Sign makers, small joineries and training workshops need a benchtop CNC router. They cut panels, letters and fixtures from wood, board, plastics and now and then soft metal. They run the machine themselves for up to six hours a day, in dust and chips, and pay for every repair. Worn parts must therefore be standard goods that a fitter can change on site, and one small stock of spares should cover most faults.

About 300 machines a year are planned. The operator's clamps use M8 bolts with T-nuts for 10 mm slots. His cutters have 6 mm shanks, and his computer sends step and direction signals through a 25-pole D-sub. An emergency stop must halt everything. The tool must not sink on to the work when the power is off.

| Need | Target or limit |
|---|---|
| Cutting area | 600 × 900 mm |
| Thickest stock that must pass through | 100 mm |
| Vertical travel | at least 100 mm |
| Spindle | 1.5 kW, up to 24,000 rpm |
| Feed in both horizontal directions | 4 m/min |
| Side force at the cutter | 150 N |
| Error of a routed size, under that force | at most 0.3 mm |
| Load on the table | 50 kg |
| Tool with dust shoe | 1 kg |
| Floor area swept, electrics beside it not counted | at most 1.2 × 1.7 m |
| Mass with electrics | at most 200 kg |
| Supply | single phase, 230 V, 16 A |
| Cost to make | at most 3,500 euro |

The designer's answer:

**What has to move**

The floor limit settles the layout. A 900 mm stroke with room for clamps needs a table about 1210 mm long. If the table moved, it would sweep 1210 + 900 = 2110 mm, and I have 1700. So the table stands still and a gantry runs over it. The table is 810 × 1210 mm, and the tool reaches 300 mm to each side of its middle and from 123 to 1023 mm behind its front edge.

At full power and 24,000 rpm the spindle gives 1500 / (2π × 400) = 0.6 N m. On a 6 mm cutter that could become 200 N, so the brief's 150 N is a real working load. I take it in x and in y, halfway along a bit that stands 22 mm out, with the slide at its lowest. There it acts about 184 mm below the beam's axis.

**One screw under the table, or two beside it**

Two Y screws would hold the gantry square, but they need a second motor, driver and screw, and must be kept in step. The cost aim speaks for one, in the middle under the table, pulling on a 110 × 25 mm cross member that joins both uprights below the bed. The price is racking. With the tool 300 mm off centre, 150 N makes 45 N m. Two blocks 90 mm apart on each rail take it with 45 / (2 × 0.09) = 250 N each, against a rating of 11.4 kN. The short span still makes yaw one of the softer directions.

**The beam**

A plain 160 × 20 mm aluminium plate has a second moment of 160 × 20³ / 12 = 107,000 mm⁴ front to back. It would bend 150 × 836³ / (48 × 69,000 × 107,000) = 0.25 mm, or 0.5 mm on a size cut on both sides, more than the whole error allowance. I close an 86 × 50 mm box with 8 mm walls behind the plate. The second moment rises to about 2.1 million mm⁴ and the bending falls to 0.013 mm. Twist brings the bit's movement from the beam to about 0.03 mm. An extrusion gives this section without welding.

Beam and uprights are aluminium because of the mass limit. In steel of the same sizes they would add about 34 kg and take the estimated 176 kg, with the coolant tank empty, to 210 kg.

**Guides**

Y carries everything and gets size 15 profile rails on the bed's flanks, with the table overhanging them. X and Z use 20 mm round shafts, which cost less and tolerate simpler seats. A push of 150 N in y and the overhung weight together put about 500 N on one X rail. A push in x also twists the carriage and brings one open block to about 300 N; it is rated at 1.2 kN. Z has two shafts, each held at two places 279 mm apart. They bend most with the slide raised, and I expect them to give more than the beam does.

**One drive for three axes**

Each axis has the same NEMA 23 stepper of 1.9 N m, jaw coupling, bearing cartridge and 16 × 5 mm ball screw; only the screw's length and the Z motor's brake differ. Apart from the screws and the Z motor, one set of spares serves all three. At a third of the motor's torque the thrust is 2π × 0.63 × 0.9 / 0.005 = 710 N; I rate it at 700 N, with 1050 N at peak. The gantry asks for 150 N of cutting plus about 55 N to accelerate an estimated 55 kg at 1 m/s², and friction. Feed at 4 m/min is 800 rpm. The Y screw, with 1120 mm of thread and about 13 mm at the root, should not whirl below about 1200 rpm, even with both ends taken as pivots.

A pair of 7001 angular-contact bearings takes the thrust at the motor end. The far end floats in a 6000 bearing, since 1.12 m of steel grows 0.27 mm over 20 K. Nut life at 700 N is (13.5 / 0.7)³ = 7200 million turns, so dust will end it first. Each nut therefore has a grease nipple, and wipers shut the Z nut and the X floating bearing from chips.

Z must hold without power. Slide, spindle and tool weigh about 9 kg, which asks 88 × 0.005 × 0.9 / 2π = 0.063 N m of the screw. Detent torque and seal drag should give about 0.07 N m, a thin margin. A relay also shorts both windings of the Z motor, which brakes any creep. But shorted windings only slow a fall, and a hand may be under the bit. The Z motor therefore has a spring-applied brake of 1 N m, about 16 times what the weight asks, which closes when the 24 V supply is cut. It costs more and makes the motor 40 mm longer. How far the tool sinks before the brake bites, and at switching on before the driver holds, is still to be tested.

**How the pieces are made**

At 300 a year a pattern for the bed pays. It is grey iron, cast in sand without cores, its pockets open downward. Top, rail seats and end faces are milled in one clamping, so rails and table agree. The table is eight extruded planks that form seven T-slots and rest on the bed's cross ribs every 285 mm. If all 50 kg stood on one inner plank between ribs, its stress would be 500 × 285 / 4 × 8.1 / 22,000 = 13 MPa; 6063-T6 yields at about 170 MPa. Glued PVC strips, 3 mm thick, are the wearing surface. The cutter can reach 2.5 mm into them, so it cuts through a sheet and can skim the table.

The uprights are laser cut from 20 mm plate and then drilled and bored. Carriage plates, slide and nut housings are milled. The spindle clamp is a small A356 sand casting, bored and slit. The cabinet is laser-cut steel sheet, folded and welded, with no tooling to pay off.

**Spindle, wiring and stopping**

I buy a water-cooled spindle. An air-cooled one would blow dust about the work. A 24 V pump circulates a 20 litre tank. If a fifth of 1.5 kW ends in the water, the tank warms 300 × 3600 / (20 × 4190) = 13 K an hour before losses to the air, so long runs need a test. Its sides and lid, 0.39 m² at about 10 W/m²K, shed only 4 W per kelvin, so with the tank alone six hours at full power would add about 50 K, too much for the spindle. The water therefore returns through a radiator with two fans, rated at 20 W/K, which stands behind the tank. With it the water should end 300 / (20 + 4) = 13 K above the room. It adds cost and one more thing to keep free of dust.

I count 10 A for the inverter and 2 A for the 24 V supply. One 54 mm conduit leads from the cabinet to a keyed connector on the machine. Two drag chains carry cables and water on, and every motor and home switch has its own plug. The stop button blocks all steps at once and the inverter brakes the spindle in 5 s; after 7 s a contactor cuts off the inverter and the 24 V supply. Each axis has one home switch. At the far ends the controller's limits hold, with polyurethane buffers behind them.

**Assembly and service**

Feet and rails go on the bed first, then the left upright, cross member and beam. The gap left at the right upright is measured and its 1 mm shim ground to fit, so the blocks are not forced. The gantry is run to each end before the screw supports there are tightened. Carriage, slide, table, trays and cabinet follow. To reach most plank screws, the fitter must peel off the facing; I accept that for a wearing part.

**Against the brief**

- Cutting area: met, 600 × 900 mm.
- Stock: met. The lowest fixed point over the table, the lower riser, leaves 111 mm, and the raised bit 117 mm.
- Vertical travel: met, 120 mm.
- Spindle: met, 1.5 kW and 24,000 rpm.
- Feed: to be tested. The drive is rated for 4 m/min, but how much thrust 24 V leaves the motors at 800 rpm is still open.
- Side force: met by the guides, with 250 N from racking against 11.4 kN on a Y block, 300 N of 1.2 kN on an X block and about 230 N of 882 N on a Z bush. The drives' 700 N is still open at full feed.
- Routed error: to be tested. The beam is stiff; Z shafts and gantry yaw are the doubtful parts. The bit may move 0.15 mm at each edge, so their share must be worked out before the test.
- Table load: met, 50 kg.
- Tool and dust shoe, 1 kg: carried, and held without power by the brake's 1 N m against 0.063 N m. How far they sink before it bites is to be tested.
- Floor area: met, about 1.02 × 1.55 m, with the chain loops at the ends of travel; about 1.15 × 1.65 m with the bends of the conduit to the cabinet.
- Mass: 176 kg by estimate with the coolant tank empty, and 176 + 20 = 196 kg with its 20 litres of water, close to the limit; to be weighed.
- Supply: not shown. The sum is 12 A of 16 A, but without a mains choke an inverter of this size can draw well over 10 A. Its rated input current must be confirmed, or a choke added.
- Six hours a day: to be tested, for coolant temperature. At full power the radiator should keep the water 13 K above the room; the tank alone would not do.
- Dust and chips: to be tested. Wipers and the filter mat at the cabinet's fan help, but its vent slots have no filter in the model yet and need one.
- Emergency stop: provided; its timing is to be tested.
- Clamps, 6 mm shanks and 25-pole socket: met by 10 mm T-slots, a 6 mm collet and a D-sub.
- Worn parts: met for guides, bearings, motors and spindle, which are standard goods. The ball screws need three lengths in stock, and Z a motor of its own. The PVC facing is cut from plain 3 mm sheet.
- Cost: not costed; parts and labour must be priced against the 3,500 euro before release. The single Y screw, round X and Z guides, common drive, steppers without encoders and untooled sheet metal serve it.

design.py (build123d, millimetres) builds the pieces and their assembly, and ends with product, the parts list, where each made piece names the folder of its shop programs. Its other words: bodies: what moves as one, the first standing still; joins: how the copies of a body hold; joints: a tree, each at 0 in the pose drawn; loops: pins that close a linkage; couples: gears, screws, belts and cables; cables: drawn only; order: each copy with the way it comes from, and how far; show: about six seconds of the product at work; beside: lies by the product; carries: the load of its use; yearly: how many are made in a year; spec: the ratings, loads, sizes and flows of such a product; drives: what moves each axis; tools: tool points with their payload; unit: two parts of one bought reducer or screw. Part 1 of 5:

FILE: design.py
"""Benchtop 6090 CNC wood router: cast bed, moving gantry, 1.5 kW spindle and control cabinet."""
import math
from collections import namedtuple
from functools import cache
from itertools import accumulate

from build123d import *


# ---------------------------------------------------------------- travel and pose
X_TRAVEL, Y_TRAVEL, Z_TRAVEL = 600, 900, 120
GANTRY_Y, GANTRY_HOME = 580, 155  # middle of the Y blocks, from the table's front edge
CARRIAGE_X = 178  # from the table's middle
SLIDE_LIFT = 29  # above its lowest place

# ---------------------------------------------------------------- screws and holes
PITCH = {3: 0.5, 4: 0.7, 5: 0.8, 6: 1, 8: 1.25, 16: 2}
CLEARANCE = {3: 3.4, 4: 4.5, 5: 5.5, 6: 6.6, 8: 9}
COUNTERBORE = {4: 8, 5: 10, 6: 11, 8: 14}
CAP_HEAD = {3: (5.5, 2.5), 4: (7, 3), 5: (8.5, 4), 6: (10, 5), 8: (13, 6)}  # ISO 4762: head, key
BUTTON_HEAD = {4: (7.6, 2.2, 2.5), 5: (9.5, 2.75, 3)}  # ISO 7380: head, its height, key
SUNK_HEAD = {3: (6.72, 2), 4: (8.96, 2.5)}  # ISO 10642: head, key
NUT = {3: (5.5, 2.4), 4: (7, 3.2), 5: (8, 4.7), 6: (10, 5.2), 16: (24, 8)}  # flats, height
NYLON_NUT = {4: 5, 5: 6.2}  # ISO 10511: height over the insert
CLINCH_HOLE = 5.4  # for a self-clinching nut M4
DOWEL_D, DOWEL_L, REAM_SHORT = 6, 20, 0.5  # the reamer stops short of the drill
DOWEL_SLOT = 7  # length of the slot that takes the second dowel of each pair
LEAD_IN = 0.5  # chamfer on bores and spigots
EDGE_BREAK = 0.3  # on cut edges that a hand meets
FIT = 0.02  # taken off a spigot

# ---------------------------------------------------------------- bed
BED_W, BED_L, BED_H, BED_TOP = 787, 1200, 90, 205
BED_DRAFT, CORE_DRAFT, PAD_DRAFT = 1, 1.5, 2
BED_WALL, RIB_H = 19, 55
CROSS_RIB, CROSS_RIB_Y = 14, 285
LONG_RIB, LONG_RIB_X = 10, 110
LEDGE_W, LEDGE_H = 38, 18  # along both ends, for the plank screws
HOLD_DOWN_AT, HOLD_DOWN_SINK = (235, 571), 6  # screws hold the casting here while it is machined
TUNNEL_W, TUNNEL_ROOF = 80, 23  # the Y nut passes under the cross ribs
PAD_X, PAD_Y, PAD_H = 330, 538, 15  # corner pads: inner edges, height below the walls
RAIL_SEAT_X, RAIL_DROP, SHOULDER_H = 389, 36, 12
SHOULDER_OUT = 3  # its crest is milled to the height for a size 15 rail, and the blocks pass over it
BED_END, Y_SCREW_DROP = 597, 50  # the milled faces of both end walls
FOOT_X, FOOT_Y, FOOT_D, FOOT_H = 350, 563, 115, 17
FOOT_IN = 35  # of its stud, in the pad
BED_EARTH_AT = (70, 130)  # y and z of the earth screw in the left side

# ---------------------------------------------------------------- table
TABLE_W, TABLE_L = 810, 1210
SLOTS_X = (0, 110, 220, 340)
SLOT_W, SLOT_ROOM, SLOT_LIP = 10, 18, 3.5  # T-slot for M8 bolts
PLANK_H, PLANK_FLOOR, PLANK_WALL, PLANK_GAP, PLANK_R = 15, 3, 2.5, 0.2, 0.5
PLANK_SCREWS_Y = (-572, -CROSS_RIB_Y, 0, CROSS_RIB_Y, 572)
PLANK_STAGGER, PLANK_ACCESS = 25, 10.5
FACING_T, FACING_BACK = 3, 15

# ---------------------------------------------------------------- guides
RAIL_W, RAIL_H, RAIL_PITCH, RAIL_SINK = 15, 15, 60, 5.3  # profile rail, size 15
BLOCK_W, BLOCK_H, BLOCK_L, BLOCK_GAP, BLOCK_HOLES, BLOCK_TAP = 34, 28, 61.4, 4.3, 26, 5
BLOCK_SPAN = 90  # between the two blocks on a rail
SHIM_L, SHIM_T = 130, 1  # between the Y blocks and each upright, ground to the gap that is measured at assembly
SHAFT_D = 20
SBR_L, SBR_BASE, SBR_FOOT, SBR_CENTRE, SBR_PITCH, SBR_HOLES = 830, 45, 5, 27, 150, 30  # supported rail SBR20
SBR_W, SBR_BLOCK_L, SBR_H, SBR_UNDER, SBR_TAPS, SBR_TAP = 48, 50, 50, 11, 35, 12  # its open block
SBR_SPAN = 110  # between the two X rails
BUSH_D, BUSH_L = 32, 42  # linear ball bush 20

# ---------------------------------------------------------------- screw drive, the same on all three axes
# Lengths run inward from the face that the cartridge is bolted to.
MOTOR_S, MOTOR_L, MOTOR_HOLES, MOTOR_PILOT = 56.4, 76, 47.14, 38.1  # NEMA 23
MOTOR_FRONT, MOTOR_REAR, MOTOR_TIES, MOTOR_SHAFT, MOTOR_SHAFT_L = 5, 14, 32, 8, 21
BRAKE_D, BRAKE_L = 54, 40  # behind the Z motor; the motor's screws and their key pass beside it
FLANGE_S, FLANGE_D, FLANGE_T, FLANGE_RECESS = 60, 80, 8, 2
CARTRIDGE_PILOT, CARTRIDGE_PILOT_L, CARTRIDGE_D, CARTRIDGE_L = 49, 20, 44, 66
CHAMBER_D, CHAMBER_L, THROAT_D, WINDOW_D = 30, 47, 24, 6
THRUST_BEARING = (12, 28, 8)  # 7001, a pair
FLOAT_BEARING = (10, 26, 8)  # 6000
COVER_T, COVER_BORE, COVER_PCD = 4, 23, 36
COVER_NIP = 0.3  # the outer rings stand proud of the cartridge, so that the cover clamps them
BEARING_NUT = (19, 8.3, 12)  # DIN 985 M12 x 1: flats, height of the steel, height over the insert
SPACER_D, SPACER_L = 17, 4  # between that nut and the inner rings; the thread runs on under it
COUPLING_D, COUPLING_L, COUPLING_HUB = 25, 30, 11  # each shaft ends flush with its hub, clear of the spider
SCREW_D, SCREW_LEAD = 16, 5
DRIVE_END_D, JOURNAL_AT, FLAT = 10, 33, 0.5
THREAD_END, RELIEF_D, RELIEF_L = 48, 10.5, 1.5  # of the M12 x 1
FLOAT_END_L, CIRCLIP_GROOVE = 11, 9.6
NUT_D, NUT_L, NUT_FLANGE_D, NUT_FLANGE_T, NUT_FLATS, NUT_PCD = 28, 40, 48, 10, 40, 38
NUT_ANGLES = (0, 45, 135, 180, 225, 315)
GREASE_AT, GREASE_TAP, GREASE_HOLE = 5.5, 6, 12  # M6 port in a flat of the nut's flange, and the way to it
GREASE_FLATS, GREASE_THREAD, GREASE_BODY, GREASE_HEAD_AT, EXTENSION_L = 9, 5.5, 12.5, 8, 30  # nipple DIN 71412 C
HOUSING_W, HOUSING_CROWN, HOUSING_HOLES = 52, 22, (40, 24)
CAP_D, CAP_T, CAP_PCD, CAP_RECESS, CAP_RECESS_L = 80, 12, 58, 36, 8
END_D, END_T, END_PCD = 56, 8, 45
CAP_SPIGOT, CAP_SPIGOT_L, END_SPIGOT, END_SPIGOT_L, END_BEARING_AT = 39, 10, 36, 18, 4
Y_SUPPORT_PLAY = 1  # in the bed, cartridge and end cap are set in line on the nut before they are tightened
WIPER_D, WIPER_L = 30, 10
MOTOR_SOCKET, MOTOR_PLUG_L = (17, 8, 5), 14  # keyed, in the rear cap

# ---------------------------------------------------------------- end stops
# The controller keeps to the working travel; past it the axes run on to polyurethane buffers. Downward Z has 3.5, but a cutter meets the table first.
Y_OVERRUN, X_OVERRUN, Z_OVERRUN = 6.5, 8, 2.5
Buffer = namedtuple("Buffer", "d height m stud")
BUFFER, Z_BUFFER, TOP_BUFFER = Buffer(20, 40, 6, 10), Buffer(10, 5, 4, 6), Buffer(10, 10, 4, 6)
Y_STOP_W, Y_STOP_L, Y_STOP_H, Y_STOP_SCREWS, Y_BUFFER_Z = 25, 80, 35, 30, 23  # its buffers meet the bed's corner bosses
Z_BUFFER_X, Z_BUFFER_Y = 32, -58

# ---------------------------------------------------------------- gantry: y from the middle of its blocks, z from the Y rails
UPRIGHT_T, UPRIGHT_HALF, UPRIGHT_FOOT, UPRIGHT_KNEE = 20, 80, -91, 46
UPRIGHT_TOP, UPRIGHT_NOSE, UPRIGHT_BACK, UPRIGHT_CHIN = 331, -3, 206, 165
UPRIGHT_R, UPRIGHT_THROAT_R = 4, 15
GANTRY_SINK, PLUG_T = 8.5, 2  # counterbores, and the white plugs over the beam screws
CROSS_W, CROSS_T, CROSS_TOP, CROSS_SCREWS, CROSS_DOWELS = 110, 25, -61, (-40, 0, 40), (-20, 20)
BEAM_H, BEAM_Z = 160, 246
BEAM_T, BEAM_SEAT = 20, 16  # over the land and at the rail seats
BEAM_BOX_H, BEAM_BOX_DEEP, BEAM_WALL, BEAM_R = 86, 50, 8, 2  # the closed box along its back
BEAM_EARTH_X = -385
BEAM_SCREWS, BEAM_DOWELS = (-65, -22, 22, 65), (-44, 44)

# ---------------------------------------------------------------- carriage: y from the back plate's rear face, z from the X screw
CARRIAGE_W, X_SCREW_Y = 140, 23
RISER_T, RISER_H, RISER_SINK = 20, 52, 10
RISER_BOLTS, RISER_BOLT_IN = 40, 8  # between the Z screw and the shafts, where a key reaches them to square Z
BACK_T, BACK_FOOT, BACK_TOP = 16, -64, 215
BACK_EARTH_AT = (-25, 170)
BOTTOM_T, TOP_T, PLATE_R, PLATE_SINK = 16, 20, 3, 6.5
PLATE_SCREWS, PLATE_DOWELS = (-60, 0, 60), (-40, 40)
BOTTOM_DEEP, TOP_DEEP, NOSE_DEEP, NOSE_W, NOSE_R = 66, 54, 82, 72, 7
Z_SCREW_Y, Z_SHAFT_X, Z_SHAFT_Y, Z_SHAFT_L = -47, 50, -38, 304
Z_SHAFT_ROOM = 1  # over each shaft, for the tolerance of its cut length

# ---------------------------------------------------------------- slide and spindle: from the Z screw at the slide's underside
SLIDE_T, SLIDE_H, SLIDE_GAP, APRON_T, APRON_H = 60, 138, 8.5, 9, 37
KEY_HOLE_D, KEY_HOLE_Z = 10, -20  # in the apron: with the slide raised they lie over the back plate's upper screws
WELL_D, WELL_DEEP = 48, 60  # takes the cartridge at the top of the stroke; a wiper on its floor shuts the nut in
CHUTE_W, CHUTE_DEEP = 26, 12  # chips fall out of the well, down the slide's back and through the bottom plate
POCKET_W, POCKET_T, POCKET_DEEP, POCKET_R = 52, 42, 20, 11  # takes the nut's flange
CLAMP_Z, CLAMP_W, CLAMP_H, CLAMP_T, CLAMP_HOLES = 33, 136, 96, 12, (90, 36)
CLAMP_REACH, RING_FLATS, RING_ROOT, RING_TIP, RING_Z = 75, 100, 17, 12, 39
EAR_X, EAR_FRONT, SLIT_W, CLAMP_DRAFT, CLAMP_R = 57, 14, 2, 1.5, 4
SPINDLE_D, SPINDLE_L, SPINDLE_CAP, SPINDLE_Z = 80, 188, 16, -77
SPINDLE_NOSE_D, SPINDLE_NOSE_L, SPINDLE_SHAFT, SPINDLE_OUT = 50, 10, 16, 40
NIPPLES, NIPPLE_H, PLUG_AT, PLUG_H = ((-13, -23), (13, -23)), 24, (-10, 17), 42
# At the bottom of the stroke this bit reaches 2.5 into the facing: it cuts through a sheet and skims the table, and stays off the planks.
CUTTER_D, CUTTER_L, CUTTER_OUT = 6, 50, 22
COLLET_D, COLLET_TAIL, COLLET_L = 11, 7.5, 15  # ER11

# ---------------------------------------------------------------- switches, trays and chains
SENSOR_S, SENSOR_L, SENSOR_HOLES, SENSOR_HOLES_AT, SENSOR_GAP = 18, 36, 11, 29, 2
SENSOR_SOCKET, SENSOR_PLUG_L = (9, 5, 4), 10  # keyed
Y_SENSOR_AHEAD, X_SENSOR_X, X_SENSOR_Y, Z_SENSOR_X = 18, -45, 39, -58
SHEET_T, CARRIER_T, BRACKET_T = 2, 4, 6
Y_FLAG_W, Y_FLAG_L, Y_FLAG_H, Y_FLAG_SCREWS = 18, 30, 42, (-12, -34)  # it passes over its switch, so an overrun does not strike it
X_FLAG_W, X_FLAG_H, X_FLAG_X = 30, 23, -357
Z_FLAG_W, Z_FLAG_H, Z_FLAG_FOOT = 20, 45, 20
Y_TRAY_X, Y_TRAY_Z, Y_TRAY_W, Y_TRAY_H, Y_TRAY_L = -486, 148, 84, 35, 1190
BRACKET_W, BRACKET_L, BRACKET_H, BRACKET_Y, BRACKET_DROP, STUD_SPAN = 40, 134, 44, 565, 30, 44
BOX_L, BOX_TOP, BOX_H, BOX_FRONT = 117, 234, 81, 8
BOX_SCREWS, BOX_SCREW_Z, BOX_PLAY = (50, 100), 168, 1  # it is screwed to the tray's outer wall and has its play at the inner one
HARNESS_Y, HARNESS_SIZE, HARNESS_FOOT, HARNESS_HOLES = 88, (56, 26, 38), 12, 40  # the connector in the box that parts cabinet and machine
HARNESS_PLUG, HARNESS_NOSE = (52, 32, 34), (46, 10, 28)
TRAY_EARTH_AT = (-26, 205)
TRAY_WAYS, GROMMET_HOLE = ((-26, 600), (-9, 600), (-26, 165)), 12  # for both tubes, and for the Y switch's lead with the bed's earth
X_TRAY_X, X_TRAY_L, X_TRAY_Z, X_TRAY_W, X_TRAY_LIP, X_TRAY_LEG = -414, 814, 479, 62, 21, 19
X_TRAY_SCREWS, X_TRAY_DROP = (-300, 0, 300), 12
Y_CARRIER_X, Y_CARRIER_W, Y_CARRIER_LEG, Y_CARRIER_SCREWS, Y_CARRIER_DROP = (-520, -298), 60, 32, (-350, -310), 20
X_CARRIER_W, X_CARRIER_L, X_CARRIER_LEG, X_CARRIER_SCREWS, X_CARRIER_DROP = 60, 148, 63, 36, 45
Chain = namedtuple("Chain", "axis pitch height width links still fixed moving droop")  # still: links that never leave the tray; fixed and moving: the end pivots
Y_CHAIN = Chain("Y", 62, 40, 65, 17, 4, (Y_TRAY_X, 731, 170), (Y_TRAY_X, 850, 387), 22)
X_CHAIN = Chain("X", 54, 38, 55, 19, 8, (-349, 818.5, 498), (229, 818.5, 672), 0)
CHAIN_SAG_R, CHAIN_TURN = 900, 52  # radius of the drooping upper run; most that a joint bends
LINK_T, LINK_PLAY, LINK_BAR, LINK_HOLES, PIN_D, PIN_HEAD, PIN_HEAD_T = 3, 0.2, 20, 24, 10, 19, 1.2
CONDUIT_D, CONDUIT_ROOT, CONDUIT_BORE, CONDUIT_PITCH, CONDUIT_Z = 54, 49, 46, 7, 192
CONDUIT_RUN = ((-507, -70, 177), (-552, -92, 159), (-617, -58, 134), (-609, 28, 80), (-552, 58, 40), (-514, 206, 34), (-619, 282, 47))
UNION_D, UNION_L = 62, 14
UNION_THREAD, UNION_BORE = 48, 40
CUFF = ((3, 49), (6, 50.4), (8, 49))  # the rib that a union's catch holds, as (height, diameter)

# ---------------------------------------------------------------- cabinet: x from its rear, y up from the floor, z from its right side
CABINET_AT, CABINET_TURN = (-1034, 297, 0), 16  # its rear left corner
CABINET_W, CABINET_D, CABINET_H, CABINET_SLOPE, CABINET_T = 270, 500, 590, 170, 1.5
SKID_W, SKID_H, SKID_IN, SKID_RAKE = 60, 35, 25, 12
FRAME_W, DOOR_GAP = 30, 1.5
DOOR_FLANGE = 17
HINGE_X, HINGE_DEEP, ROD_D, ROD_FOOT, ROD_L = 44, 10, 6, 50, 520
LUG_L, LUG_T, COLLAR_D, COLLAR_L = 52, 3, 12, 8
LOCK_AT, LOCK_D = (430, 315), 16
LOCK_FLATS, LOCK_L, LOCK_CAM = 13.5, 25, 30
STRIKE_L, STRIKE_FOOT, STRIKE_DEEP, STRIKE_T = 50, 26, 24.3, 4  # the door shuts against its nose and the cam passes 0.9 behind it
CONTROLS_DOWN, STOP_Z, SELECTOR_Z, CONTROL_HOLE, RING_D, RING_T = 55, 212, 58, 22.3, 45, 0.5
ENTRY_AT = (120, 78)  # the conduit, in the right side
FAN_AT, FAN_S, FAN_T, FAN_HOLES, FAN_BORE, FILTER_T = (130, 180), 80, 25, 71.5, 76, 6
VENT_AT, VENT_L, VENT_W, VENT_STEP, VENT_ROWS = (500, 135), 70, 4, 12, 6
INLET_AT, INLET_CUT, INLET_HOLES = (200, 70), (25, 33), 42  # IEC 60320 C20
INLET_DEEP, BOOT_FROM, BOOT_TO, BOOT_STRETCH = 22, 8, 48, 1.06  # an insulating boot is stretched over its tabs
PORT_AT, PORT_CUT, PORT_HOLES, PORT_SLOT = (140, 70), (11.4, 42.5), 47.04, 3.2  # IEC 60807-3, 25 poles, mounted from behind
PORT_FLANGE, PORT_SHELL, PORT_BODY = (12.55, 53.04), (7.9, 38.4), (10.7, 41.3)
JACK_D, JACK_PITCH, JACK_FLATS, JACK_H, JACK_L = 2.84, 0.635, 4.75, 4.8, 7.9  # 4-40 UNC
PUMP_LEAD_AT, GLAND_HOLE = (80, 70), 12.3  # gland M12
PANEL_X, PANEL_Y, PANEL_CUTS, PANEL_SPACER = (36, 445), (67, 480), (165, 55), 10  # cut off at the conduit and under the slope
PANEL_STUDS, EARTH_STUD = ((50, 248), (433, 77), (50, 468), (433, 400)), (60, 95)
EARTH_LUG_T, EARTH_LUG_L, EARTH_WASHER_T, DOOR_EARTH_AT = 0.8, 15, 0.7, (80, 490)
EARTH_FLANGE = 13  # of an earth stud: the whole ring of the lug lies on it
# The inverter has the rear of the cabinet to itself, between fan and vents: over 150 free above and below it, and 30 at its sides.
INVERTER_AT, INVERTER_SIZE, INVERTER_HOLES = (108, 345), (125, 150, 140), (100, 162)
DIN_AT, DIN_L, DIN_SCREWS = (308, 430), 210, 180  # EN 60715 rail, 35 x 7.5
Device = namedtuple("Device", "poles pitch height shoulder nose")
DEVICES = {"Breaker": Device(2, 18, 80, 48, 70), "Control fuse": Device(1, 10, 60, 44, 56), "Stop relay": Device(6, 7.5, 90, 70, 100),
           "Contactor": Device(4, 11, 76, 62, 82), "Brake relay": Device(2, 8, 76, 44, 68), "Pump fuse": Device(1, 10, 60, 44, 56),
           "Terminals": Device(7, 6, 44, 38, 42)}  # along the rail from the rear, 1 apart
DUCT_AT, DUCT_L, DUCT_W, DUCT_H, DUCT_SCREWS = (322, 358), 240, 25, 40, 190
DRIVERS_AT, DRIVER_SIZE, DRIVER_HOLES = ((219, 271), (273, 271), (327, 271)), (34, 100, 75), 112
SUPPLY_AT, SUPPLY_SIZE, SUPPLY_HOLES = (330, 145), (215, 115, 30), (150, 50)
BOARD_AT, BOARD_SIZE, BOARD_HOLES, STANDOFF_H = (399, 274), (90, 130, 1.6), (82, 122), 8
BOARD_PLUGS = {"computer": (-12, 56), "Y driver": (-38, 38), "X driver": (-38, 23), "Z driver": (-38, 8), "inverter": (-38, -38), "supply": (27, -58),
               "Y switch": (38, 45), "X switch": (38, 29), "Z switch": (38, 13), "stop": (38, -3), "fault": (38, -19)}
TANK_AT, TANK_SIZE = (-725, 625, 0), (300, 240, 290)
RADIATOR_AT, RADIATOR_SIZE, RADIATOR_PORTS = (60, 240, 0), (120, 55, 290), (35, -12)  # from the tank's middle; it draws its air from the gap between them

# ================================================================ where the groups stand
X, Y, Z = Vector(1, 0, 0), Vector(0, 1, 0), Vector(0, 0, 1)
UP, DOWN = (Align.CENTER, Align.CENTER, Align.MIN), (Align.CENTER, Align.CENTER, Align.MAX)
SIDES = (-1, 1)


def frame(origin, x, z):
    return Plane(origin, x_dir=x, z_dir=z).location


def point(place, *xyz):
    return (place * Pos(*xyz)).position


def aim(place, way):
    return point(place, way) - place.position


def grid(w, h, x=0, y=0):
    return [(x + a * w / 2, y + b * h / 2) for a in SIDES for b in SIDES]


def ring(d, angles):
    return [(d / 2 * math.cos(math.radians(a)), d / 2 * math.sin(math.radians(a))) for a in angles]


def row(count, pitch):
    return [(i - (count - 1) / 2) * pitch for i in range(count)]


GANTRY_HALF = RAIL_SEAT_X + BLOCK_H + SHIM_T
RAIL_Z = BED_TOP - RAIL_DROP
BACK_Y = UPRIGHT_BACK - BEAM_SEAT - SBR_H - RISER_T
BED = Pos(0, TABLE_L / 2, BED_TOP)
GANTRY = Pos(0, GANTRY_Y, RAIL_Z)
UPRIGHTS = {side: GANTRY * Pos(side * GANTRY_HALF, 0, 0) for side in SIDES}
CROSS = GANTRY * Pos(0, 0, CROSS_TOP)
BEAM = GANTRY * Pos(0, UPRIGHT_BACK, BEAM_Z)
CARRIAGE = GANTRY * Pos(CARRIAGE_X, BACK_Y, BEAM_Z)
RISERS = [CARRIAGE * Pos(0, 0, side * SBR_SPAN / 2) * Rot(0, 90 - 90 * side, 0) for side in SIDES]
BOTTOM, TOP = CARRIAGE * Pos(0, 0, BACK_FOOT), CARRIAGE * Pos(0, 0, BACK_TOP)
SLIDE = BOTTOM * Pos(0, Z_SCREW_Y, SLIDE_GAP + SLIDE_LIFT)
CLAMP = SLIDE * Pos(0, -SLIDE_T / 2, CLAMP_Z)
SPINDLE = SLIDE * Pos(0, -SLIDE_T / 2 - CLAMP_REACH, SPINDLE_Z)
TOOL_POINT = point(SPINDLE, 0, 0, -SPINDLE_OUT - CUTTER_OUT)

# The drives, in the order Y, X, Z. Each has its z inward along the screw and its y toward the set-screw window.
DRIVES = [
    BED * frame((0, BED_END, -Y_SCREW_DROP), -X, -Y),
    UPRIGHTS[-1] * frame((-UPRIGHT_T, BACK_Y + X_SCREW_Y, BEAM_Z), Z, X),
    TOP * frame((0, Z_SCREW_Y, TOP_T), X, -Z),
]
MOTORS = [drive * Pos(0, 0, -FLANGE_T) * Rot(0, 0, turn) for drive, turn in zip(DRIVES, (90, -90, 0))]
FLOAT_AT = [  # where each thread ends and the floating bearing begins
    2 * BED_END - FLOAT_BEARING[2],
    UPRIGHT_T + 2 * GANTRY_HALF + END_BEARING_AT,
    TOP_T + BACK_TOP - BACK_FOOT + END_BEARING_AT,
]
FLOATS = [drive * Pos(0, 0, length) for drive, length in zip(DRIVES, FLOAT_AT)]
NUTS = [
    DRIVES[0] * Pos(0, 0, TABLE_L / 2 + BED_END - GANTRY_Y - NUT_L / 2),
    DRIVES[1] * Pos(0, 0, UPRIGHT_T + GANTRY_HALF + CARRIAGE_X - NUT_L / 2),
    SLIDE * Pos(0, 0, POCKET_DEEP),
]
Y_HOUSING_H = RAIL_DROP - Y_SCREW_DROP - CROSS_TOP
THRUST_AT, CARTRIDGE_NOSE = CARTRIDGE_L - 2 * THRUST_BEARING[2], CARTRIDGE_L - COVER_NIP
COUPLING_AT = MOTOR_SHAFT_L - FLANGE_T - COUPLING_HUB
DRIVE_END_AT = COUPLING_AT + COUPLING_L - COUPLING_HUB
SET_SCREWS_AT = (COUPLING_AT + COUPLING_HUB / 2, DRIVE_END_AT + COUPLING_HUB / 2)
# The grease ports: Y's looks down through the cross member, X's toward the beam, Z's out through slide and clamp.
BALL_NUTS = [nut * Rot(0, 0, turn) for nut, turn in zip(NUTS, (180, 0, 0))]
GREASE_PORT = frame((0, -NUT_FLATS / 2, -GREASE_AT), Z, -Y)
GREASE_PORTS, EXTENSIONS = [nut * GREASE_PORT for nut in BALL_NUTS], (2, 0, 1)
Y_CAP = DRIVES[0] * Pos(0, 0, 2 * BED_END)
X_END = DRIVES[1] * Pos(0, 0, UPRIGHT_T + 2 * GANTRY_HALF)

Y_RAILS = [BED * frame((side * RAIL_SEAT_X, 0, -RAIL_DROP), Y, X * side) for side in SIDES]
Y_BLOCKS = [rail * Pos(GANTRY_Y - TABLE_L / 2 + y, 0, 0) for rail in Y_RAILS for y in row(2, BLOCK_SPAN)]
SHIMS = [rail * Pos(GANTRY_Y - TABLE_L / 2, 0, BLOCK_H) for rail in Y_RAILS]
Y_STOPS = [CROSS * Pos(side * FOOT_X, 0, 0) for side in SIDES]
X_RAILS = [BEAM * frame((0, -BEAM_SEAT, z), X, -Y) for z in row(2, SBR_SPAN)]
X_BLOCKS = [rail * Pos(CARRIAGE_X + x, 0, 0) for rail in X_RAILS for x in row(2, BLOCK_SPAN)]
SHAFT_SEAT = (Z_SHAFT_L - BACK_TOP + BACK_FOOT) / 2
FEET = [Pos(x, y, 0) for x, y in grid(2 * FOOT_X, 2 * FOOT_Y, y=TABLE_L / 2)]
PAD_Z = BED_TOP - BED_H - PAD_H

INNER_W, WIDE_W = SLOTS_X[1] - SLOTS_X[0], SLOTS_X[3] - SLOTS_X[2]
INNER_PLANKS = [BED * Pos(x, 0, 0) for x in row(4, INNER_W)]
WIDE_PLANKS = [BED * Rot(0, 0, turn) * Pos(SLOTS_X[2] + WIDE_W / 2, 0, 0) for turn in (180, 0)]
EDGE_PLANKS = [BED * Rot(0, 0, turn) * Pos(SLOTS_X[3], 0, 0) for turn in (180, 0)]

Y_TRAY = Pos(Y_TRAY_X, TABLE_L / 2, Y_TRAY_Z)
BRACKETS = [Pos(-RAIL_SEAT_X, TABLE_L / 2 + side * BRACKET_Y, Y_TRAY_Z) for side in SIDES]
BOX = Pos(Y_TRAY_X - BOX_PLAY / 2, BOX_FRONT, BOX_TOP)
HARNESS = Pos(Y_TRAY_X, HARNESS_Y, Y_TRAY_Z + SHEET_T)
TRAY_STUD = Pos(Y_TRAY_X + TRAY_EARTH_AT[0], TRAY_EARTH_AT[1], Y_TRAY_Z + SHEET_T) * Rot(0, 0, -90)
X_TRAY = Pos(0, BEAM.position.Y, X_TRAY_Z)
Y_CARRIER = Pos(0, BEAM.position.Y, Y_CHAIN.moving[2] - Y_CHAIN.height / 2)
X_CARRIER = Pos(X_CHAIN.moving[0] - X_CHAIN.pitch / 2, CARRIAGE.position.Y, X_CHAIN.moving[2] - X_CHAIN.height / 2)
Y_FLAG = Pos(-GANTRY_HALF - UPRIGHT_T / 2, GANTRY_Y - UPRIGHT_HALF, Y_TRAY_Z + SENSOR_S + SENSOR_GAP)
X_FLAG = BEAM * Pos(X_FLAG_X, 0, BEAM_H / 2)
X_FLAG_L = UPRIGHT_BACK - BACK_Y - X_SENSOR_Y - SENSOR_GAP
Z_FLAG = SLIDE * Pos(Z_SENSOR_X, -TOP_DEEP - SENSOR_GAP - Z_SCREW_Y, SLIDE_H)
SENSORS = [  # Y, X, Z: each stands on its origin, under the middle of its front face; Y's looks up, the others along their y
    Pos(-GANTRY_HALF - UPRIGHT_T / 2, GANTRY_HOME - UPRIGHT_HALF - Y_SENSOR_AHEAD, Y_TRAY_Z),
    RISERS[1] * Pos(X_SENSOR_X, X_SENSOR_Y, RISER_H / 2),
    TOP * Pos(Z_SENSOR_X, -TOP_DEEP, TOP_T) * Rot(0, 0, 180),
]
END_SOCKET, TOP_SOCKET = frame((0, -SENSOR_L, SENSOR_S / 2), X, -Y), Pos(0, -SENSOR_L / 2, SENSOR_S)
SENSOR_SOCKETS = [sensor * socket for sensor, socket in zip(SENSORS, (END_SOCKET, TOP_SOCKET, TOP_SOCKET))]
CAP_SOCKET = frame((0, -MOTOR_S / 2, MOTOR_REAR / 2 - MOTOR_L), X, -Y)

CABINET = Pos(CABINET_AT) * Rot(0, 0, CABINET_TURN) * frame((CABINET_W, 0, 0), -Y, -X)
SLOPE = frame((CABINET_D - CABINET_SLOPE, CABINET_H, 0), -Z, X + Y) * Pos(0, -CONTROLS_DOWN, 0)
STOP, SELECTOR = [CABINET * SLOPE * Pos(-z, 0, RING_T) for z in (STOP_Z, SELECTOR_Z)]
DOOR = CABINET * Pos(0, 0, CABINET_W)
LOCK = DOOR * Pos(LOCK_AT)
HINGE = DOOR * frame((HINGE_X, 0, -HINGE_DEEP), X, Y)
COLLAR_Y = SKID_H + FRAME_W + DOOR_GAP - COLLAR_L  # the door stands on the collar, and the collar on the lower lug
LUGS = [DOOR * frame((CABINET_T, y, -HINGE_DEEP), X, Y) for y in (COLLAR_Y - LUG_T, CABINET_H - FRAME_W)]
STRIKE = DOOR * frame((CABINET_D - CABINET_T, LOCK_AT[1] + STRIKE_T / 2, 0), -X, -Y)
DOOR_STUD = DOOR * frame((*DOOR_EARTH_AT, -CABINET_T), Y, -Z)
PANEL = CABINET * Pos(0, 0, CABINET_T + 1 + PANEL_SPACER)
ON_PANEL = PANEL * Pos(0, 0, SHEET_T)
DEVICE_X = {name: DIN_AT[0] - DIN_L / 2 + end - (d.poles * d.pitch + 1) / 2
            for (name, d), end in zip(DEVICES.items(), accumulate(d.poles * d.pitch + 1 for d in DEVICES.values()))}
FAN, INLET, PORT, PUMP_LEAD = [CABINET * frame((0, y, z), Y, -X) for y, z in (FAN_AT, INLET_AT, PORT_AT, PUMP_LEAD_AT)]
UNIONS = [BOX * frame((0, 0, CONDUIT_Z - BOX_TOP), X, -Y), CABINET * frame(ENTRY_AT, X, -Z)]
TANK = Pos(TANK_AT) * Rot(0, 0, CABINET_TURN)
RADIATOR = TANK * Pos(RADIATOR_AT)

# ================================================================ holes
# A set of like holes: each begins at its point and goes along "way". A slot's length lies "along".
Holes = namedtuple("Holes", "kind d depth way points through head sink along", defaults=(False, 0, 0, None))


def tapped(m, depth, way, points, through=False):
    return Holes("tap", m, depth, way, points, through)


def clearance(m, depth, way, points, sink=0):
    return Holes("drill", CLEARANCE[m], depth, way, points, True, COUNTERBORE[m] if sink else 0, sink)


def countersunk(m, depth, way, points):
    return Holes("sunk", CLEARANCE[m], depth, way, points, True, SUNK_HEAD[m][0])


def buffered(buffer, way, points):
    return tapped(buffer.m, buffer.stud + 1, way, points)


def drilled(d, depth, way, points):
    return Holes("drill", d, depth, way, points, True)


def clinched(t, way, points):
    """For self-clinching nuts on the far side of a sheet."""
    return drilled(CLINCH_HOLE, t, way, points)


def dowelled(way, points):
    return Holes("ream", DOWEL_D, DOWEL_L / 2 + 1, way, points)


def located(way, first, second):
    """Seats for a pair of dowels that stand in another piece: a reamed hole, and a slot that points at it and takes up the scatter of their distance."""
    hole = dowelled(way, [first])
    return [hole, hole._replace(kind="slot", points=[second], along=(Vector(second) - Vector(first)).normalized())]


def bored(d, depth, way, points, through=True):
    return Holes("bore", d, depth, way, points, through)


def recessed(d, depth, way, points):
    return Holes("recess", d, depth, way, points)


def dowel_slot(h, at, wider=0):
    with BuildSketch(Plane(at, x_dir=h.along, z_dir=h.way)) as slot:
        SlotOverall(DOWEL_SLOT + wider, h.d + wider)
    return slot.sketch


def cut_holes(*sets):
    """Cuts sets of holes in the part that is being built."""
    for h in sets:
        if h.kind == "slot":
            for p in h.points:
                extrude(dowel_slot(h, p), amount=h.depth, mode=Mode.SUBTRACT)
                extrude(dowel_slot(h, p, 2 * LEAD_IN), amount=LEAD_IN, taper=45, mode=Mode.SUBTRACT)
            continue
        with Locations(*[Plane(p, z_dir=-h.way) for p in h.points]):
            Cylinder(h.d / 2, h.depth, align=DOWN, mode=Mode.SUBTRACT)
            if h.kind == "tap" and not h.through:
                Cylinder((h.d - PITCH[h.d]) / 2, h.depth + 3 * PITCH[h.d], align=DOWN, mode=Mode.SUBTRACT)
            if h.kind == "ream":
                Cylinder(h.d / 2 - 0.1, h.depth + REAM_SHORT, align=DOWN, mode=Mode.SUBTRACT)
            if h.kind in ("ream", "bore"):
                Cone(h.d / 2, h.d / 2 + LEAD_IN, LEAD_IN, align=DOWN, mode=Mode.SUBTRACT)
            if h.kind == "sunk":
                Cone(0, h.head / 2, h.head / 2, align=DOWN, mode=Mode.SUBTRACT)
            if h.sink:
                Cylinder(h.head / 2, h.sink, align=DOWN, mode=Mode.SUBTRACT)


def seats(place, holes, grip=0):
    """Where the screws of a set of holes bear: in the counterbore, or on a part "grip" thick that lies over it."""
    return [place * Plane(Vector(p) + holes.way * (holes.sink - grip), z_dir=-holes.way).location for p in holes.points]


def seen_from(place, other, points):
    """Points of another piece, in the coordinates of the piece at "place"."""
    return [point(place.inverse() * other, *p) for p in points]


MOTOR_POINTS = grid(MOTOR_HOLES, MOTOR_HOLES)
NUT_POINTS = ring(NUT_PCD, NUT_ANGLES)
CAP_POINTS, END_POINTS, COVER_POINTS = [ring(d, (90, 210, 330)) for d in (CAP_PCD, END_PCD, COVER_PCD)]
SENSOR_POINTS = [(x, -SENSOR_HOLES_AT) for x in row(2, SENSOR_HOLES)]
RAIL_POINTS = row(BED_L // RAIL_PITCH, RAIL_PITCH)
SBR_POINTS = [(x, y) for x in row(6, SBR_PITCH) for y in row(2, SBR_HOLES)]
HOLD_DOWNS = grid(2 * HOLD_DOWN_AT[0], 2 * HOLD_DOWN_AT[1])
PLANK_POINTS = [(PLANK_STAGGER * (-1) ** i, y) for i, y in enumerate(PLANK_SCREWS_Y)]
BLOCK_POINTS = [p for at in row(2, BLOCK_SPAN) for p in grid(BLOCK_HOLES, BLOCK_HOLES, at)]

PLANK_ACCESS_HOLES = drilled(PLANK_ACCESS, PLANK_WALL + 1, -Z, [(x, y, PLANK_H) for x, y in PLANK_POINTS])
PLANK_HOLES = clearance(5, PLANK_FLOOR, -Z, [(x, y, PLANK_FLOOR) for x, y in PLANK_POINTS])
EDGE_PLANK_HOLES = countersunk(4, PLANK_FLOOR, -Z, [(0, y, PLANK_FLOOR) for y in PLANK_SCREWS_Y])  # flush in the slot's floor, so that DIN 508 nuts pass

BED_PLANK_TAPS = tapped(5, 11, -Z, [p for plank in INNER_PLANKS + WIDE_PLANKS for p in seen_from(BED, plank, PLANK_POINTS)])
BED_EDGE_TAPS = tapped(4, 11, -Z, [(side * SLOTS_X[3], y, 0) for side in SIDES for y in PLANK_SCREWS_Y])
BED_FOOT_TAPS = tapped(16, FOOT_IN + 10, Z, [(x, y, -BED_H - PAD_H) for x, y in grid(2 * FOOT_X, 2 * FOOT_Y)])
BED_RAIL_TAPS = [tapped(4, 8, X * -side, [(side * RAIL_SEAT_X, y, -RAIL_DROP) for y in RAIL_POINTS]) for side in SIDES]
BED_EARTH_TAP = tapped(6, 14, X, seen_from(BED, Pos(), [(-RAIL_SEAT_X, *BED_EARTH_AT)]))
BRACKET_HOLES = clearance(6, BRACKET_T, X, [(-BRACKET_T, y, -BRACKET_DROP) for y in row(2, BRACKET_W / 2)])
BED_BRACKET_TAPS = tapped(6, 14, X, [p for b in BRACKETS for p in seen_from(BED, b, [(0, y, z) for _, y, z in BRACKET_HOLES.points])])
BED_SCREW_HOLES = [drilled(d + Y_SUPPORT_PLAY, BED_WALL, Y * -side, [(0, side * BED_END, -Y_SCREW_DROP)]) for side, d in zip(SIDES, (CAP_SPIGOT, CARTRIDGE_PILOT))]
BED_END_TAPS = [tapped(5, BED_WALL, Y, seen_from(BED, Y_CAP, CAP_POINTS), True), tapped(5, BED_WALL, -Y, seen_from(BED, DRIVES[0], MOTOR_POINTS), True)]
BED_FLANK_HOLES = [*BED_RAIL_TAPS, BED_EARTH_TAP, BED_BRACKET_TAPS]
BED_HOLES = [BED_PLANK_TAPS, BED_EDGE_TAPS, BED_FOOT_TAPS, *BED_FLANK_HOLES, *BED_SCREW_HOLES, *BED_END_TAPS]

CROSS_MID, BEAM_MID = CROSS_TOP - CROSS_T / 2, UPRIGHT_BACK - BEAM_SEAT / 2
UPRIGHT_BLOCK_HOLES, UPRIGHT_CROSS_HOLES, UPRIGHT_BEAM_HOLES = [
    {side: clearance(m, UPRIGHT_T, X * -side, [(side * UPRIGHT_T, y, z) for y, z in points], sink) for side in SIDES}
    for m, sink, points in ((4, GANTRY_SINK + SHIM_T, BLOCK_POINTS),
                            (8, GANTRY_SINK, [(y, CROSS_MID) for y in CROSS_SCREWS]),
                            (6, GANTRY_SINK, [(BEAM_MID, BEAM_Z + z) for z in BEAM_SCREWS]))]
UPRIGHT_DOWELS = {side: located(X * side, *[(0, y, CROSS_MID) for y in CROSS_DOWELS]) + located(X * side, *[(0, BEAM_MID, BEAM_Z + z) for z in BEAM_DOWELS]) for side in SIDES}
UPRIGHT_BUFFER_TAP = buffered(BUFFER, -X, [(0, BACK_Y + RISER_T / 2, BEAM_Z - SBR_SPAN / 2)])  # faces the lower riser
UPRIGHT_SCREW_SEATS = {
    -1: [bored(CARTRIDGE_PILOT, UPRIGHT_T, X, seen_from(UPRIGHTS[-1], DRIVES[1], [(0, 0)])),
         tapped(5, 14, X, seen_from(UPRIGHTS[-1], DRIVES[1], MOTOR_POINTS)), UPRIGHT_BUFFER_TAP],
    1: [bored(END_SPIGOT, UPRIGHT_T, X, seen_from(UPRIGHTS[1], X_END, [(0, 0)])),
        tapped(4, 10, X, seen_from(UPRIGHTS[1], X_END, END_POINTS))]}
UPRIGHT_HOLES = {side: [UPRIGHT_BLOCK_HOLES[side], UPRIGHT_CROSS_HOLES[side], UPRIGHT_BEAM_HOLES[side], *UPRIGHT_DOWELS[side], *UPRIGHT_SCREW_SEATS[side]] for side in SIDES}

CROSS_HOUSING_HOLES = clearance(5, CROSS_T, Z, [(x, y, -CROSS_T) for x, y in grid(*HOUSING_HOLES)], CROSS_T - 10)
Y_STOP_TAPS = tapped(6, 14, Z, [(0, y, 0) for y in row(2, Y_STOP_SCREWS)])
Y_BUFFER_TAPS = [buffered(BUFFER, Y * -side, [(0, side * Y_STOP_L / 2, Y_BUFFER_Z)]) for side in SIDES]
CROSS_STOP_HOLES = clearance(6, CROSS_T, Z, [(side * FOOT_X, y, -CROSS_T) for side in SIDES for y in row(2, Y_STOP_SCREWS)], PLATE_SINK)
CROSS_HOLES = [
    CROSS_HOUSING_HOLES, CROSS_STOP_HOLES,
    drilled(GREASE_HOLE, CROSS_T, Z, [(0, NUT_L / 2 + GREASE_AT, -CROSS_T)]),
    *[tapped(8, 21, X * -side, [(side * GANTRY_HALF, y, -CROSS_T / 2) for y in CROSS_SCREWS]) for side in SIDES],
    *[dowelled(X * -side, [(side * GANTRY_HALF, y, -CROSS_T / 2) for y in CROSS_DOWELS]) for side in SIDES]]

X_TRAY_HOLES = clearance(5, SHEET_T, -Y, [(x, SHEET_T, -X_TRAY_DROP) for x in X_TRAY_SCREWS])
Y_CARRIER_HOLES = clearance(5, CARRIER_T, -Y, [(x, CARRIER_T, -Y_CARRIER_DROP) for x in Y_CARRIER_SCREWS])
X_CARRIER_HOLES = clearance(5, CARRIER_T, -Y, [(x, CARRIER_T, -X_CARRIER_DROP) for x in row(2, X_CARRIER_SCREWS)])
X_FLAG_HOLES = clearance(4, SHEET_T, -Z, [(x, -BEAM_SEAT / 2, SHEET_T) for x in row(2, X_FLAG_W / 2)])
Y_FLAG_HOLES = clearance(4, SHEET_T, Y, [(0, -SHEET_T, z) for z in Y_FLAG_SCREWS])
Z_FLAG_HOLES = clearance(4, SHEET_T, -Z, [(x, 6 - Z_FLAG_FOOT, SHEET_T) for x in row(2, Z_FLAG_W / 2)])
BEAM_RAIL_POINTS = [p for rail in X_RAILS for p in seen_from(BEAM, rail, SBR_POINTS)]
BEAM_RAIL_TAPS = [tapped(5, BEAM_SEAT, Y, [p for p in BEAM_RAIL_POINTS if abs(p.Z) > SBR_SPAN / 2], True),
                  tapped(5, 13, Y, [p for p in BEAM_RAIL_POINTS if abs(p.Z) < SBR_SPAN / 2])]  # the inner rows end in the walls of the box
BEAM_EARTH_TAP = tapped(6, BEAM_WALL, -Y, [(BEAM_EARTH_X, BEAM_BOX_DEEP, 0)], True)
UPRIGHT_FLAG_TAPS = tapped(4, 8, Y, seen_from(UPRIGHTS[-1], Y_FLAG, [(0, 0, z) for z in Y_FLAG_SCREWS]))
BEAM_HOLES = [
    *BEAM_RAIL_TAPS, BEAM_EARTH_TAP,
    tapped(5, BEAM_SEAT, Y, [p for place, holes in ((X_TRAY, X_TRAY_HOLES), (Y_CARRIER, Y_CARRIER_HOLES))
                             for p in seen_from(BEAM, place, [(x, -BEAM_SEAT, z) for x, _, z in holes.points])], True),
    tapped(4, 8, -Z, seen_from(BEAM, X_FLAG, [p[:2] for p in X_FLAG_HOLES.points])),
    *[tapped(6, 21, X * -side, [(side * GANTRY_HALF, -BEAM_SEAT / 2, z) for z in BEAM_SCREWS]) for side in SIDES],
    *[dowelled(X * -side, [(side * GANTRY_HALF, -BEAM_SEAT / 2, z) for z in BEAM_DOWELS]) for side in SIDES]]

RISER_BLOCK_HOLES = clearance(6, RISER_T, Y, [(x, 0, z) for at in row(2, BLOCK_SPAN) for x, z in grid(SBR_TAPS, SBR_TAPS, at)], RISER_SINK)
RISER_BUFFER_TAP = buffered(BUFFER, X, [(-CARRIAGE_W / 2, RISER_T / 2, 0)])  # on the lower riser it faces the right upright
RISER_HOLES = [
    RISER_BLOCK_HOLES, RISER_BUFFER_TAP,
    tapped(8, RISER_T, Y, [(x, 0, -RISER_BOLT_IN) for x in row(2, RISER_BOLTS)], True),
    tapped(3, 9, -Z, seen_from(RISERS[1], SENSORS[1], SENSOR_POINTS))]
BACK_RISER_HOLES = clearance(8, BACK_T, Y, [(x, -BACK_T, z) for x, z in grid(RISER_BOLTS, SBR_SPAN - 2 * RISER_BOLT_IN)], GANTRY_SINK)
BACK_HOUSING_HOLES = clearance(5, BACK_T, Y, [(x, -BACK_T, z) for z, x in grid(*HOUSING_HOLES)], BACK_T - 10)
BACK_DOWELS = [dowelled(way, [(x, -BACK_T / 2, z) for x in PLATE_DOWELS]) for way, z in ((Z, BACK_FOOT), (-Z, BACK_TOP))]
BACK_EARTH_TAP = tapped(6, BACK_T, Y, [(BACK_EARTH_AT[0], -BACK_T, BACK_EARTH_AT[1])], True)
BACK_HOLES = [
    BACK_RISER_HOLES, BACK_HOUSING_HOLES, BACK_EARTH_TAP, *BACK_DOWELS,
    tapped(5, BACK_T, Y, seen_from(CARRIAGE, X_CARRIER, [(x, -BACK_T, z) for x, _, z in X_CARRIER_HOLES.points]), True),
    *[tapped(6, 23, way, [(x, -BACK_T / 2, z) for x in PLATE_SCREWS]) for way, z in ((Z, BACK_FOOT), (-Z, BACK_TOP))]]
BOTTOM_SCREW_HOLES, TOP_SCREW_HOLES = [
    clearance(6, t, Z * -side, [(x, -BACK_T / 2, side * t) for x in PLATE_SCREWS], PLATE_SINK) for side, t in zip(SIDES, (BOTTOM_T, TOP_T))]
BOTTOM_BUFFER_TAPS, TOP_BUFFER_TAPS = [buffered(b, way, [(side * Z_BUFFER_X, Z_BUFFER_Y, 0) for side in SIDES]) for b, way in ((Z_BUFFER, -Z), (TOP_BUFFER, Z))]
CHUTE_Y = (SLIDE_T - CHUTE_DEEP) / 2
SHAFT_WALL = CARRIAGE_W / 2 - Z_SHAFT_X - SHAFT_D / 2
BOTTOM_SET_TAPS, TOP_SET_TAPS = [
    [tapped(5, SHAFT_WALL + 1, X * -side, [(side * CARRIAGE_W / 2, Z_SHAFT_Y, end * SHAFT_SEAT / 2)], True) for side in SIDES] for end in SIDES]
BOTTOM_HOLES = [
    BOTTOM_SCREW_HOLES, BOTTOM_BUFFER_TAPS, *BOTTOM_SET_TAPS,
    *located(-Z, *[(x, -BACK_T / 2, 0) for x in PLATE_DOWELS]),
    bored(SHAFT_D, SHAFT_SEAT, -Z, [(side * Z_SHAFT_X, Z_SHAFT_Y, 0) for side in SIDES], False),
    bored(FLOAT_BEARING[1], BOTTOM_T, -Z, [(0, Z_SCREW_Y, 0)])]
TOP_HOLES = [
    TOP_SCREW_HOLES, TOP_BUFFER_TAPS, *TOP_SET_TAPS,
    *located(Z, *[(x, -BACK_T / 2, 0) for x in PLATE_DOWELS]),
    bored(SHAFT_D, SHAFT_SEAT + Z_SHAFT_ROOM, Z, [(side * Z_SHAFT_X, Z_SHAFT_Y, 0) for side in SIDES], False),
    bored(CARTRIDGE_PILOT, TOP_T, Z, [(0, Z_SCREW_Y, 0)]),
    tapped(5, TOP_T, -Z, seen_from(TOP, DRIVES[2], MOTOR_POINTS), True),
    tapped(3, 9, -Z, seen_from(TOP, SENSORS[2], SENSOR_POINTS))]

BUSH_Y, BUSH_WALL = Z_SHAFT_Y - Z_SCREW_Y, CARRIAGE_W / 2 - Z_SHAFT_X - BUSH_D / 2
BUSHES = [SLIDE * Pos(side * Z_SHAFT_X, BUSH_Y, z) for side in SIDES for z in (0, SLIDE_H - BUSH_L)]
SLIDE_SET_TAPS = [tapped(4, BUSH_WALL + 1, X * -side, [(side * CARRIAGE_W / 2, BUSH_Y, z) for z in (BUSH_L / 2, SLIDE_H - BUSH_L / 2)], True) for side in SIDES]
SLIDE_NUT_TAPS = tapped(5, 12, Z, [(x, y, POCKET_DEEP) for x, y in NUT_POINTS])

SLIDE_HOLES = [
    recessed(WELL_D, WELL_DEEP, -Z, [(0, 0, SLIDE_H)]),
    *[bored(BUSH_D, BUSH_L, way, [(side * Z_SHAFT_X, BUSH_Y, z) for side in SIDES], False) for way, z in ((-Z, SLIDE_H), (Z, 0))],
    drilled(SHAFT_D + 4, SLIDE_H - 2 * BUSH_L, -Z, [(side * Z_SHAFT_X, BUSH_Y, SLIDE_H - BUSH_L) for side in SIDES]),
    bored(NUT_D, NUT_L + 2, Z, [(0, 0, POCKET_DEEP)], False),
    bored(FLOAT_BEARING[1], SLIDE_H - WELL_DEEP - POCKET_DEEP - NUT_L - 2, -Z, [(0, 0, SLIDE_H - WELL_DEEP)]),  # the wiper's seat
    recessed(GREASE_HOLE, (SLIDE_T - NUT_FLATS) / 2 + 1, Y, [(0, -SLIDE_T / 2, POCKET_DEEP - GREASE_AT)]),
    drilled(KEY_HOLE_D, APRON_T, Y, [(x, -SLIDE_T / 2, KEY_HOLE_Z) for x in row(2, RISER_BOLTS)]),
    tapped(8, 16, Y, [(x, -SLIDE_T / 2, z) for x, z in grid(*CLAMP_HOLES, y=CLAMP_Z)]),
    tapped(4, 8, -Z, seen_from(SLIDE, Z_FLAG, [p[:2] for p in Z_FLAG_HOLES.points])),
    *SLIDE_SET_TAPS]
CLAMP_BASE_HOLES = clearance(8, CLAMP_T, Y, [(x, -CLAMP_T, z) for x, z in grid(*CLAMP_HOLES)], 1.5)
CLAMP_GREASE_HOLE = drilled(GREASE_HOLE, CLAMP_T, Y, [(0, -CLAMP_T, POCKET_DEEP - GREASE_AT - CLAMP_Z)])
CLAMP_EAR_HOLES = clearance(6, EAR_FRONT, Y, [(EAR_X, -CLAMP_REACH - EAR_FRONT, side * RING_Z) for side in SIDES], 1)
CLAMP_EAR_TAPS = tapped(6, 14, Y, [(EAR_X, SLIT_W / 2 - CLAMP_REACH, side * RING_Z) for side in SIDES])

CARTRIDGE_TAPS = tapped(3, 8, -Z, [(x, y, CARTRIDGE_NOSE) for x, y in COVER_POINTS])
CARTRIDGE_HOLES = [
    clearance(5, FLANGE_T, Z, [(x, y, -FLANGE_T) for x, y in MOTOR_POINTS]),
    CARTRIDGE_TAPS,
    drilled(WINDOW_D, (CARTRIDGE_D - CHAMBER_D) / 2 + 1, -Y, [(0, CARTRIDGE_D / 2, SET_SCREWS_AT[1])])]
CAP_HOLES = clearance(5, CAP_T, -Z, [(x, y, CAP_T) for x, y in CAP_POINTS], 6)
END_HOLES = clearance(4, END_T, Z, [(x, y, -END_T) for x, y in END_POINTS])


def housing_holes(height):
    return [bored(NUT_D, NUT_L, Z, [(0, 0, 0)]),
            tapped(5, 12, Z, [(x, y, 0) for x, y in NUT_POINTS]),
            tapped(5, 12, -Y, [(x, height, z) for x, z in grid(*HOUSING_HOLES, y=NUT_L / 2)])]


# The chains lie in the xz plane of a frame at the fixed pivot. An end link lies flat beyond each end pivot.
def chain_frame(c):
    return frame(c.fixed, Y if c.axis == "Y" else X, Z)


def end_links(c):
    return [chain_frame(c) * Pos(-c.pitch, 0, 0), frame(c.moving, -aim(chain_frame(c), X), Z)]


def link_points(c):
    return [(c.pitch / 2, y, -c.height / 2) for y in row(2, LINK_HOLES)]


Y_TRAY_NUTS, X_TRAY_NUTS = [clinched(SHEET_T, -Z, seen_from(place, end_links(c)[0], link_points(c))) for place, c in ((Y_TRAY, Y_CHAIN), (X_TRAY, X_CHAIN))]
Y_CARRIER_TAPS, X_CARRIER_TAPS = [
    tapped(4, CARRIER_T, -Z, seen_from(place, end_links(c)[1], link_points(c)), True) for place, c in ((Y_CARRIER, Y_CHAIN), (X_CARRIER, X_CHAIN))]
HARNESS_FOOT_HOLES = clearance(4, 3, -Z, [(x, HARNESS_SIZE[1] + HARNESS_FOOT / 2, 3) for x in row(2, HARNESS_HOLES)])
HARNESS_NUTS = clinched(SHEET_T, -Z, seen_from(Y_TRAY, HARNESS, [p[:2] for p in HARNESS_FOOT_HOLES.points]))
Y_TRAY_STUDS = drilled(5, SHEET_T, -Z, [(x, y, SHEET_T) for x, y in grid(STUD_SPAN, 2 * BRACKET_Y)])
Y_TRAY_GROMMETS = drilled(GROMMET_HOLE, SHEET_T, -Z, [(x, y - TABLE_L / 2, SHEET_T) for x, y in TRAY_WAYS])
Y_TRAY_BOX_HOLES = clearance(4, SHEET_T, X, [(-Y_TRAY_W / 2, y - TABLE_L / 2, BOX_SCREW_Z - Y_TRAY_Z) for y in BOX_SCREWS])
BOX_W = Y_TRAY_W - 2 * SHEET_T - BOX_PLAY
BOX_NUTS = clinched(SHEET_T, X, [(-BOX_W / 2, y - BOX_FRONT, BOX_SCREW_Z - BOX_TOP) for y in BOX_SCREWS])
BRACKET_STUD_HOLES = clearance(5, BRACKET_T, Z, [(Y_TRAY_X + RAIL_SEAT_X + x, 0, -BRACKET_T) for x in row(2, STUD_SPAN)])
BRACKET_TAPS = tapped(3, BRACKET_T, -Z, seen_from(BRACKETS[0], SENSORS[0], SENSOR_POINTS), True)

INVERTER_POINTS = grid(*INVERTER_HOLES, *INVERTER_AT)
DRIVER_POINTS = [(x, y + up) for x, y in DRIVERS_AT for up in row(2, DRIVER_HOLES)]
DIN_POINTS = [(DIN_AT[0] + x, DIN_AT[1]) for x in row(2, DIN_SCREWS)]
DUCT_POINTS = [(DUCT_AT[0] + x, DUCT_AT[1]) for x in row(2, DUCT_SCREWS)]
PANEL_NUTS = clinched(SHEET_T, -Z, [(x, y, SHEET_T) for x, y in INVERTER_POINTS + DRIVER_POINTS + DIN_POINTS + DUCT_POINTS])
PANEL_STANDOFFS = drilled(4.2, SHEET_T, -Z, [(x, y, SHEET_T) for x, y in grid(*BOARD_HOLES, *BOARD_AT)])
PANEL_SUPPLY_HOLES = clearance(4, SHEET_T, Z, [(x, y, 0) for x, y in grid(*SUPPLY_HOLES, *SUPPLY_AT)])
LUG_HOLE = drilled(ROD_D + 0.4, LUG_T, -Z, [(HINGE_X - CABINET_T, 0, LUG_T)])


# ================================================================ shapes that several pieces share
def strip(points, t):
    """Section of a folded strip. The points run along one face and the metal lies to their right; bends have an inside radius of t."""
    turns = [(Vector(b) - Vector(a)).cross(Vector(c) - Vector(b)).Z for a, b, c in zip(points, points[1:], points[2:])]
    with BuildSketch() as section:
        with BuildLine():
            FilletPolyline(*points, radius=[2 * t if turn < 0 else t for turn in turns])
            offset(amount=t, side=Side.RIGHT)
        make_face()
    return section.sketch


def fold_down(a, b, t, depth):
    """Adds a flange, folded down from the side a to b of a panel whose top is z = 0 and whose corners run clockwise."""
    a, b = Vector(a), Vector(b)
    along = (b - a).normalized()
    across = Plane(a + along * t / 2, x_dir=Z.cross(along), z_dir=along)
    extrude(across * strip([(-t, 0), (2 * t, 0), (2 * t, -depth)], t), amount=(b - a).length - t, dir=along)


def deburr(part, t, edge):
    """Breaks both edges of each cut face of the sheet, t thick, that is being built."""
    def across(e):
        return math.isclose(e.length, t, abs_tol=0.001)

    if edge:
        chamfer([e for face in part.faces() if any(map(across, face.edges())) for e in face.edges() if not across(e)], edge)


def turned(profile):
    """Adds a solid of revolution about z; the profile is (diameter, z)."""
    with BuildSketch(Plane.XZ) as half:
        Polygon(*[(d / 2, z) for d, z in profile], align=None)
    revolve(half.sketch, Axis.Z)


def hexagon(flats, z, height, mode=Mode.ADD):
    with BuildSketch(Plane.XY.offset(z)) as six:
        RegularPolygon(flats / 2, 6, major_radius=False)
    extrude(six.sketch, amount=height, mode=mode)


def outline(corners, radius):
    with BuildSketch() as face:
        with BuildLine():
            FilletPolyline(*corners, radius=radius, close=True)
        make_face()
    return face.sketch
